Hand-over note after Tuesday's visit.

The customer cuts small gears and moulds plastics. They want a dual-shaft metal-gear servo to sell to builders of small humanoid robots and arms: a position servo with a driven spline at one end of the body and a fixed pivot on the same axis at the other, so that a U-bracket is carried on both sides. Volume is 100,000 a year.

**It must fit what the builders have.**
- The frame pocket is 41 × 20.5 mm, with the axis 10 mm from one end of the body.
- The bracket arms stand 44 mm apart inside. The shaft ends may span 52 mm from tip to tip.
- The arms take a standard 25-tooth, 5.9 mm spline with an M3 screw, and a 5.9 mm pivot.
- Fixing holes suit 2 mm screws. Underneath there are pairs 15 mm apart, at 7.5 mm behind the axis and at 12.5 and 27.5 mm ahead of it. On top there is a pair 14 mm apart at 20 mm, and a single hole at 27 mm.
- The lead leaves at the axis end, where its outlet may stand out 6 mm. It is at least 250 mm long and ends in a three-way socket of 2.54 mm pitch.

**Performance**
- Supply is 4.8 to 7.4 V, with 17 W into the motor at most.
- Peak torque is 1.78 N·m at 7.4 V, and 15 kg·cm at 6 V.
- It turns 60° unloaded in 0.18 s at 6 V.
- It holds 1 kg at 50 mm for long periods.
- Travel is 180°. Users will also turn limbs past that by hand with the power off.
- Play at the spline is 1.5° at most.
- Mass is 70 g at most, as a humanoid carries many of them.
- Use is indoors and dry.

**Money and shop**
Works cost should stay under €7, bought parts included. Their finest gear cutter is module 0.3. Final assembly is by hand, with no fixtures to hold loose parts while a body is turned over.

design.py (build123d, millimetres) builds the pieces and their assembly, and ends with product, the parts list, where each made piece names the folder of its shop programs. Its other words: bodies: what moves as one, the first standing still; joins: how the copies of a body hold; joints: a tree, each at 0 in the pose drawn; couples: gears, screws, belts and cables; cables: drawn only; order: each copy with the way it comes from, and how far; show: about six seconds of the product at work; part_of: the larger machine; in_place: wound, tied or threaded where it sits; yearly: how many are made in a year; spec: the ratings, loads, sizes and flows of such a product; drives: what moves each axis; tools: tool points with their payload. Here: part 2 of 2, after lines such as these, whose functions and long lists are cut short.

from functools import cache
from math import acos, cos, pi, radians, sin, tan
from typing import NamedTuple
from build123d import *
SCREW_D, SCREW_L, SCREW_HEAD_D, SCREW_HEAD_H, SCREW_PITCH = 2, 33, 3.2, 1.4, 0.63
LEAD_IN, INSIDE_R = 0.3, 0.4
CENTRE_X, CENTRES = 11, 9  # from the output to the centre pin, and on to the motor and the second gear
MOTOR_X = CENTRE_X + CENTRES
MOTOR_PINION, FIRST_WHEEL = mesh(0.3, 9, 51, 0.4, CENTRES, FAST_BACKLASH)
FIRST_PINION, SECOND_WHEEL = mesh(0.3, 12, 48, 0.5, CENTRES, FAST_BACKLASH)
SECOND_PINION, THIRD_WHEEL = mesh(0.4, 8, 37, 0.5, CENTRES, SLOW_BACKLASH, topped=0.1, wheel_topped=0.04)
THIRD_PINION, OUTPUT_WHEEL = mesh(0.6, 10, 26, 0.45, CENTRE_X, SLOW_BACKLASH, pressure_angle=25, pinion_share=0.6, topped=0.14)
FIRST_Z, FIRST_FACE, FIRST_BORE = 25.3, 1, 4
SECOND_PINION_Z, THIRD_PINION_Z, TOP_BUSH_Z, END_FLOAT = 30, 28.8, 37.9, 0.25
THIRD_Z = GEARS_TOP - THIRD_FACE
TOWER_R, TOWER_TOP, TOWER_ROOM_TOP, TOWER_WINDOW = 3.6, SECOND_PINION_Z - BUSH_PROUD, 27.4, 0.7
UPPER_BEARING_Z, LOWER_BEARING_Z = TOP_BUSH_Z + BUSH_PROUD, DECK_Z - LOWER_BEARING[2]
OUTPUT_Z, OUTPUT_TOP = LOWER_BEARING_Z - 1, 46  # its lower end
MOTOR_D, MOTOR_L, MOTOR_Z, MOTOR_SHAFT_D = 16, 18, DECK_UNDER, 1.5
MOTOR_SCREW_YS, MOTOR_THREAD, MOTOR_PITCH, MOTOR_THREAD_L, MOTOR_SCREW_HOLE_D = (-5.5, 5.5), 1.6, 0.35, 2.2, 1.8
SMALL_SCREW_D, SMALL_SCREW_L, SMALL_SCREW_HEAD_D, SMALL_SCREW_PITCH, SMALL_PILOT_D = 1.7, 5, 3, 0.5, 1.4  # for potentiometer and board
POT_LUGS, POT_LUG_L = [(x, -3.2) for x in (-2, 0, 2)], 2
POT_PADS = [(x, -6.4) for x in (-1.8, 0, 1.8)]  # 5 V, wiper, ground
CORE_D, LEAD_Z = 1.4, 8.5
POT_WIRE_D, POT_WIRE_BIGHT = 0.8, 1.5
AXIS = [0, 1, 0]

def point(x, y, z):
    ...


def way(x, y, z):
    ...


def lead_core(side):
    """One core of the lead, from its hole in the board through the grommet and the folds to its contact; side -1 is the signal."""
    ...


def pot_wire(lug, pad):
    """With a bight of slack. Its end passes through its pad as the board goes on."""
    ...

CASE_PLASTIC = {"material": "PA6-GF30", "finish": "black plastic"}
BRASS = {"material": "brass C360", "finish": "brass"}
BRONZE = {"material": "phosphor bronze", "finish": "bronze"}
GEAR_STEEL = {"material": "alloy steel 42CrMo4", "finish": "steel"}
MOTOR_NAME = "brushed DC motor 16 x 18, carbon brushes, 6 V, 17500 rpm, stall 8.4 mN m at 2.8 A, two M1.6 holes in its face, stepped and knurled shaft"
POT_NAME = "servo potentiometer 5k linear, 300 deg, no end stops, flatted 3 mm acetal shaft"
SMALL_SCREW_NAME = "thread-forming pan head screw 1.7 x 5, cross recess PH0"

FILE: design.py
PLUG_NAME = "JR servo plug, 3 crimp sockets at 2.54, 3 A"
UPPER_NAME, LOWER_NAME = "ball bearing MR106ZZ 6 x 10 x 3", "ball bearing MR95ZZ 5 x 9 x 3"
TRAVEL = 90
FROM_ABOVE, FROM_BELOW = way(0, 0, 1), way(0, 0, -1)
UNDER_TOWER = FIRST_WHEEL.tip_d / 2 + TOWER_R - CENTRES + LEAD_IN  # the first gear is lowered beside the tower, and moved this far into mesh


def bought(name, grams, finish="steel", material="steel", **more):
    return {"bought": name, "material": material, "finish": finish, "grams": grams, **more}


def forming_thread(d, pitch, start, length):
    return [{"male": True, "d": d, "pitch": -pitch, "from": [0, 0, -start], "to": [0, 0, -length]}]


def hinge(name, x, z, **more):
    return {"name": name, "type": "hinge", "on": "case", "moves": name, "at": point(x, 0, z), "axis": AXIS, **more}


def put(copies, side, travel=25):
    return {"put": copies.split(", "), "from": side, "travel": travel}


product = {
    "name": "Dual-shaft metal-gear robot servo, 15 kg cm",
    "yearly": 100000,
    "part_of": "small humanoid robot or arm",
    "pieces": {
        "Top cover": {"folder": "top_cover", **CASE_PLASTIC},
        "Middle case": {"folder": "middle_case", **CASE_PLASTIC},
        "Bottom cover": {"folder": "bottom_cover", **CASE_PLASTIC},
        "Output gear": {"folder": "output_gear", **BRASS},
        "Third wheel": {"folder": "third_wheel", **GEAR_STEEL},
        "Second wheel": {"folder": "second_wheel", **BRASS},
        "First wheel": {"folder": "first_wheel", "material": "free-cutting steel 11SMnPb30", "finish": "steel"},
        "Third pinion": {"folder": "third_pinion", **BRONZE},
        "Second pinion": {"folder": "second_pinion", **GEAR_STEEL},
        "First pinion": {"folder": "first_pinion", **BRONZE},
        "Motor pinion": {"folder": "motor_pinion", **BRASS},
        "Pin bush": {"folder": "pin_bush", **BRASS},
        "Control board": {"folder": "control_board", "material": "FR4", "finish": "green plastic"},
        "Grommet": {"folder": "grommet", "material": "TPE", "finish": "black rubber"},
        "Label": {"folder": "label", "material": "PET", "finish": "#d4d9de plastic"},
        "Centre pin": bought("hardened dowel pin 2 m6 x 16, steel, ISO 8734", 0.39),
        "Upper inner ring": bought(UPPER_NAME, 0.25),
        "Upper outer ring": bought(UPPER_NAME, 0.5),
        "Lower inner ring": bought(LOWER_NAME, 0.2),
        "Lower outer ring": bought(LOWER_NAME, 0.4),
        "Motor": bought(MOTOR_NAME, 15.6, "zinc steel", threads=[{"male": False, "d": MOTOR_THREAD, "pitch": MOTOR_PITCH, "from": [0, y, 0], "to": [0, y, -MOTOR_THREAD_L]} for y in MOTOR_SCREW_YS]),
        "Motor shaft": bought(MOTOR_NAME, 0.35),
        "Motor screw": {"bought": "ISO7045 M1.6x3"},
        "Potentiometer": bought(POT_NAME, 1.2, "zinc steel"),
        "Potentiometer shaft": bought(POT_NAME, 0.12, "white plastic", "acetal (POM)"),
        "Potentiometer screw": bought(SMALL_SCREW_NAME, 0.13, "zinc steel", threads=forming_thread(SMALL_SCREW_D, SMALL_SCREW_PITCH, 0, SMALL_SCREW_L)),
        "Board screw": bought(SMALL_SCREW_NAME, 0.13, "zinc steel", threads=forming_thread(SMALL_SCREW_D, SMALL_SCREW_PITCH, 0, SMALL_SCREW_L)),
        "Case screw": bought("thread-forming pan head screw 2 x 33, cross recess PH0", 0.85, "blackened steel", threads=forming_thread(SCREW_D, SCREW_PITCH, SCREW_L - 10, SCREW_L)),
        "Plug housing": bought(PLUG_NAME, 0.2, "black plastic", "PA6"),
        "Plug contact": bought(PLUG_NAME, 0.08, "nickel", "phosphor bronze"),
        "Twist tie": bought("twist tie, plastic-coated wire, 2 x 35", 0.08, "black plastic", "PVC", flexible=True),
    },
    "bodies": {
        "case": ["Middle case-1"],
        "output": ["Output gear-1", "Upper inner ring-1", "Lower inner ring-1", "Potentiometer shaft-1"],
        "third gear": ["Third wheel-1", "Third pinion-1"],
        "second gear": ["Second wheel-1", "Second pinion-1"],
        "first gear": ["First wheel-1", "First pinion-1"],
        "rotor": ["Motor shaft-1", "Motor pinion-1"],
    },
    "joins": [
        *[[f"{gear} pinion-1", f"{gear} wheel-1", "press"] for gear in ("First", "Second", "Third")],
        ["Motor pinion-1", "Motor shaft-1", "press"],
        *[[piece, f"Pin bush-{n}", "overmould"] for n, piece in enumerate(("Middle case-1", "Middle case-1", "Top cover-1", "Top cover-1"), 1)],
        ["Upper outer ring-1", "Top cover-1", "press"], ["Lower outer ring-1", "Middle case-1", "press"],
        ["Control board-1", "Motor-1", "solder"],
        ["Label-1", "Middle case-1", "glue"],
    ],
    "joints": [
        hinge("output", 0, UPPER_BEARING_Z, range=[-TRAVEL, TRAVEL]),
        hinge("third gear", CENTRE_X, THIRD_Z),
        hinge("second gear", MOTOR_X, SECOND_PINION_Z),
        hinge("first gear", CENTRE_X, FIRST_Z + FIRST_FACE),
        hinge("rotor", MOTOR_X, MOTOR_Z),
    ],
    "couples": [
        {"follows": "third gear", "drive": "output", "ratio": -OUTPUT_WHEEL.teeth / THIRD_PINION.teeth, "between": ["Third pinion-1", "Output gear-1"]},
        {"follows": "second gear", "drive": "third gear", "ratio": -THIRD_WHEEL.teeth / SECOND_PINION.teeth, "between": ["Second pinion-1", "Third wheel-1"]},
        {"follows": "first gear", "drive": "second gear", "ratio": -SECOND_WHEEL.teeth / FIRST_PINION.teeth, "between": ["First pinion-1", "Second wheel-1"]},
        {"follows": "rotor", "drive": "first gear", "ratio": -FIRST_WHEEL.teeth / MOTOR_PINION.teeth, "between": ["Motor pinion-1", "First wheel-1"]},
    ],
    # At the controller's limit of 2.8 A: 8.4 mN m x 272.6 x 0.78 (greased) = 1.78 N m; 0.9 A gives 0.5 N m for long. At 6 V: 17500 rpm / 272.6 = 385 deg/s.
    # At 1.78 N m the roots of the brass output wheel bear 230 MPa, those of the bronze pinions 240 and 275, those of the steel third wheel 420,
    # and the bearings 135 N (upper) and 120 N (lower). At 0.5 N m the output wheel's flanks bear 460 MPa.
    "drives": [{"joint": "output", "by": ["Motor-1", "Motor shaft-1"], "rated": 0.5, "peak": 1.78, "speed": 385, "brake": False}],
    "tools": [{"on": "Output gear-1", "at": point(0, 0, OUTPUT_TOP), "payload_kg": 1}],
    # Supply: 4.8 to 7.4 V from the robot (8.4 V at most), 2.8 A at most, by the red and brown cores to J1; the orange core brings the pulse, of 3 to 5 V.
    # Motor: on the board's MOSFET bridge (Q1 to Q4, over 10 A), its tabs soldered into the board. U1 reads its current on the shunt R8,
    # holds it to 2.8 A by pulse width, and lowers that to 0.9 A (1.7 W in the winding) after two seconds of overload.
    # U1 also reads the supply's voltage, and holds motor voltage (supply times pulse width) times current to 17 W.
    # 5 V, 10 mA, from the regulator U2: feeds the controller U1, and the potentiometer by three wires from the pads RV1.
    # There is no brake and no stop button: the robot cuts the supply.
    "cables": [
        *[{"d": CORE_D, "finish": f"{colour} plastic", "through": lead_core(side)} for side, colour in ((-1, "#f5a020"), (0, "#e8232f"), (1, "#8c4035"))],
        *[{"d": POT_WIRE_D, "finish": f"{colour} plastic", "through": pot_wire(lug, pad)} for lug, pad, colour in zip(POT_LUGS, POT_PADS, ("red", "blue", "black"))],
    ],
    "order": [
        {"put": ["Middle case-1"]},
        put("Pin bush-1, Pin bush-2", FROM_ABOVE),  # they stand in the mould, and come with the case
        put("Lower inner ring-1, Lower outer ring-1", FROM_ABOVE),
        {"group": "motor", "steps": [{"put": ["Motor-1", "Motor shaft-1"]}, put("Motor pinion-1", FROM_ABOVE)]},
        put("@motor", FROM_BELOW),
        put("Motor screw-1, Motor screw-2", FROM_ABOVE),
        put("Potentiometer-1, Potentiometer shaft-1", FROM_BELOW, 30),  # set to mid-travel
        put("Potentiometer screw-1, Potentiometer screw-2", FROM_BELOW),
        put("Control board-1", FROM_BELOW),
        put("Board screw-1", FROM_BELOW),  # the motor's tabs are soldered after this
        put("Grommet-1", FROM_BELOW),  # threaded on the lead before that is soldered to the board
        put("Bottom cover-1", FROM_BELOW),  # from here on the case stands upright on it, and the gears drop in one by one
        {"group": "first gear", "steps": [{"put": ["First wheel-1"]}, put("First pinion-1", FROM_ABOVE)]},
        {"put": ["@first gear"], "path": [way(-UNDER_TOWER, 0, 0), way(0, 0, 25)]},
        put("Centre pin-1", FROM_ABOVE),
        {"group": "second gear", "steps": [{"put": ["Second wheel-1"]}, put("Second pinion-1", FROM_ABOVE)]},
        put("@second gear", FROM_ABOVE),
        put("Output gear-1", FROM_ABOVE),
        {"group": "third gear", "steps": [{"put": ["Third wheel-1"]}, put("Third pinion-1", FROM_BELOW)]},
        put("@third gear", FROM_ABOVE),
        {"group": "top cover", "steps": [
            {"put": ["Top cover-1"]},
            put("Pin bush-3, Pin bush-4", FROM_BELOW),  # moulded in
            put("Upper inner ring-1, Upper outer ring-1", FROM_BELOW)]},
        put("@top cover", FROM_ABOVE),
        put("Case screw-1, Case screw-2, Case screw-3, Case screw-4", FROM_ABOVE, 45),
        put("Label-1", [0, 0, 1]),
        put("Plug housing-1, Plug contact-1, Plug contact-2, Plug contact-3", [0, -1, 0]),  # comes crimped on the lead
        {"put": ["Twist tie-1"], "in_place": "tied"},
    ],
    "show": [{"move": {"output": angle}, "seconds": seconds} for angle, seconds in ((TRAVEL, 1.2), (-TRAVEL, 2.2), (TRAVEL / 2, 1.6), (0, 1))],
    "spec": {"grams": 59, "volts": 7.4, "watts": 17, "loads": [{"joint": "output", "newton_metres": 1.78}]},
}
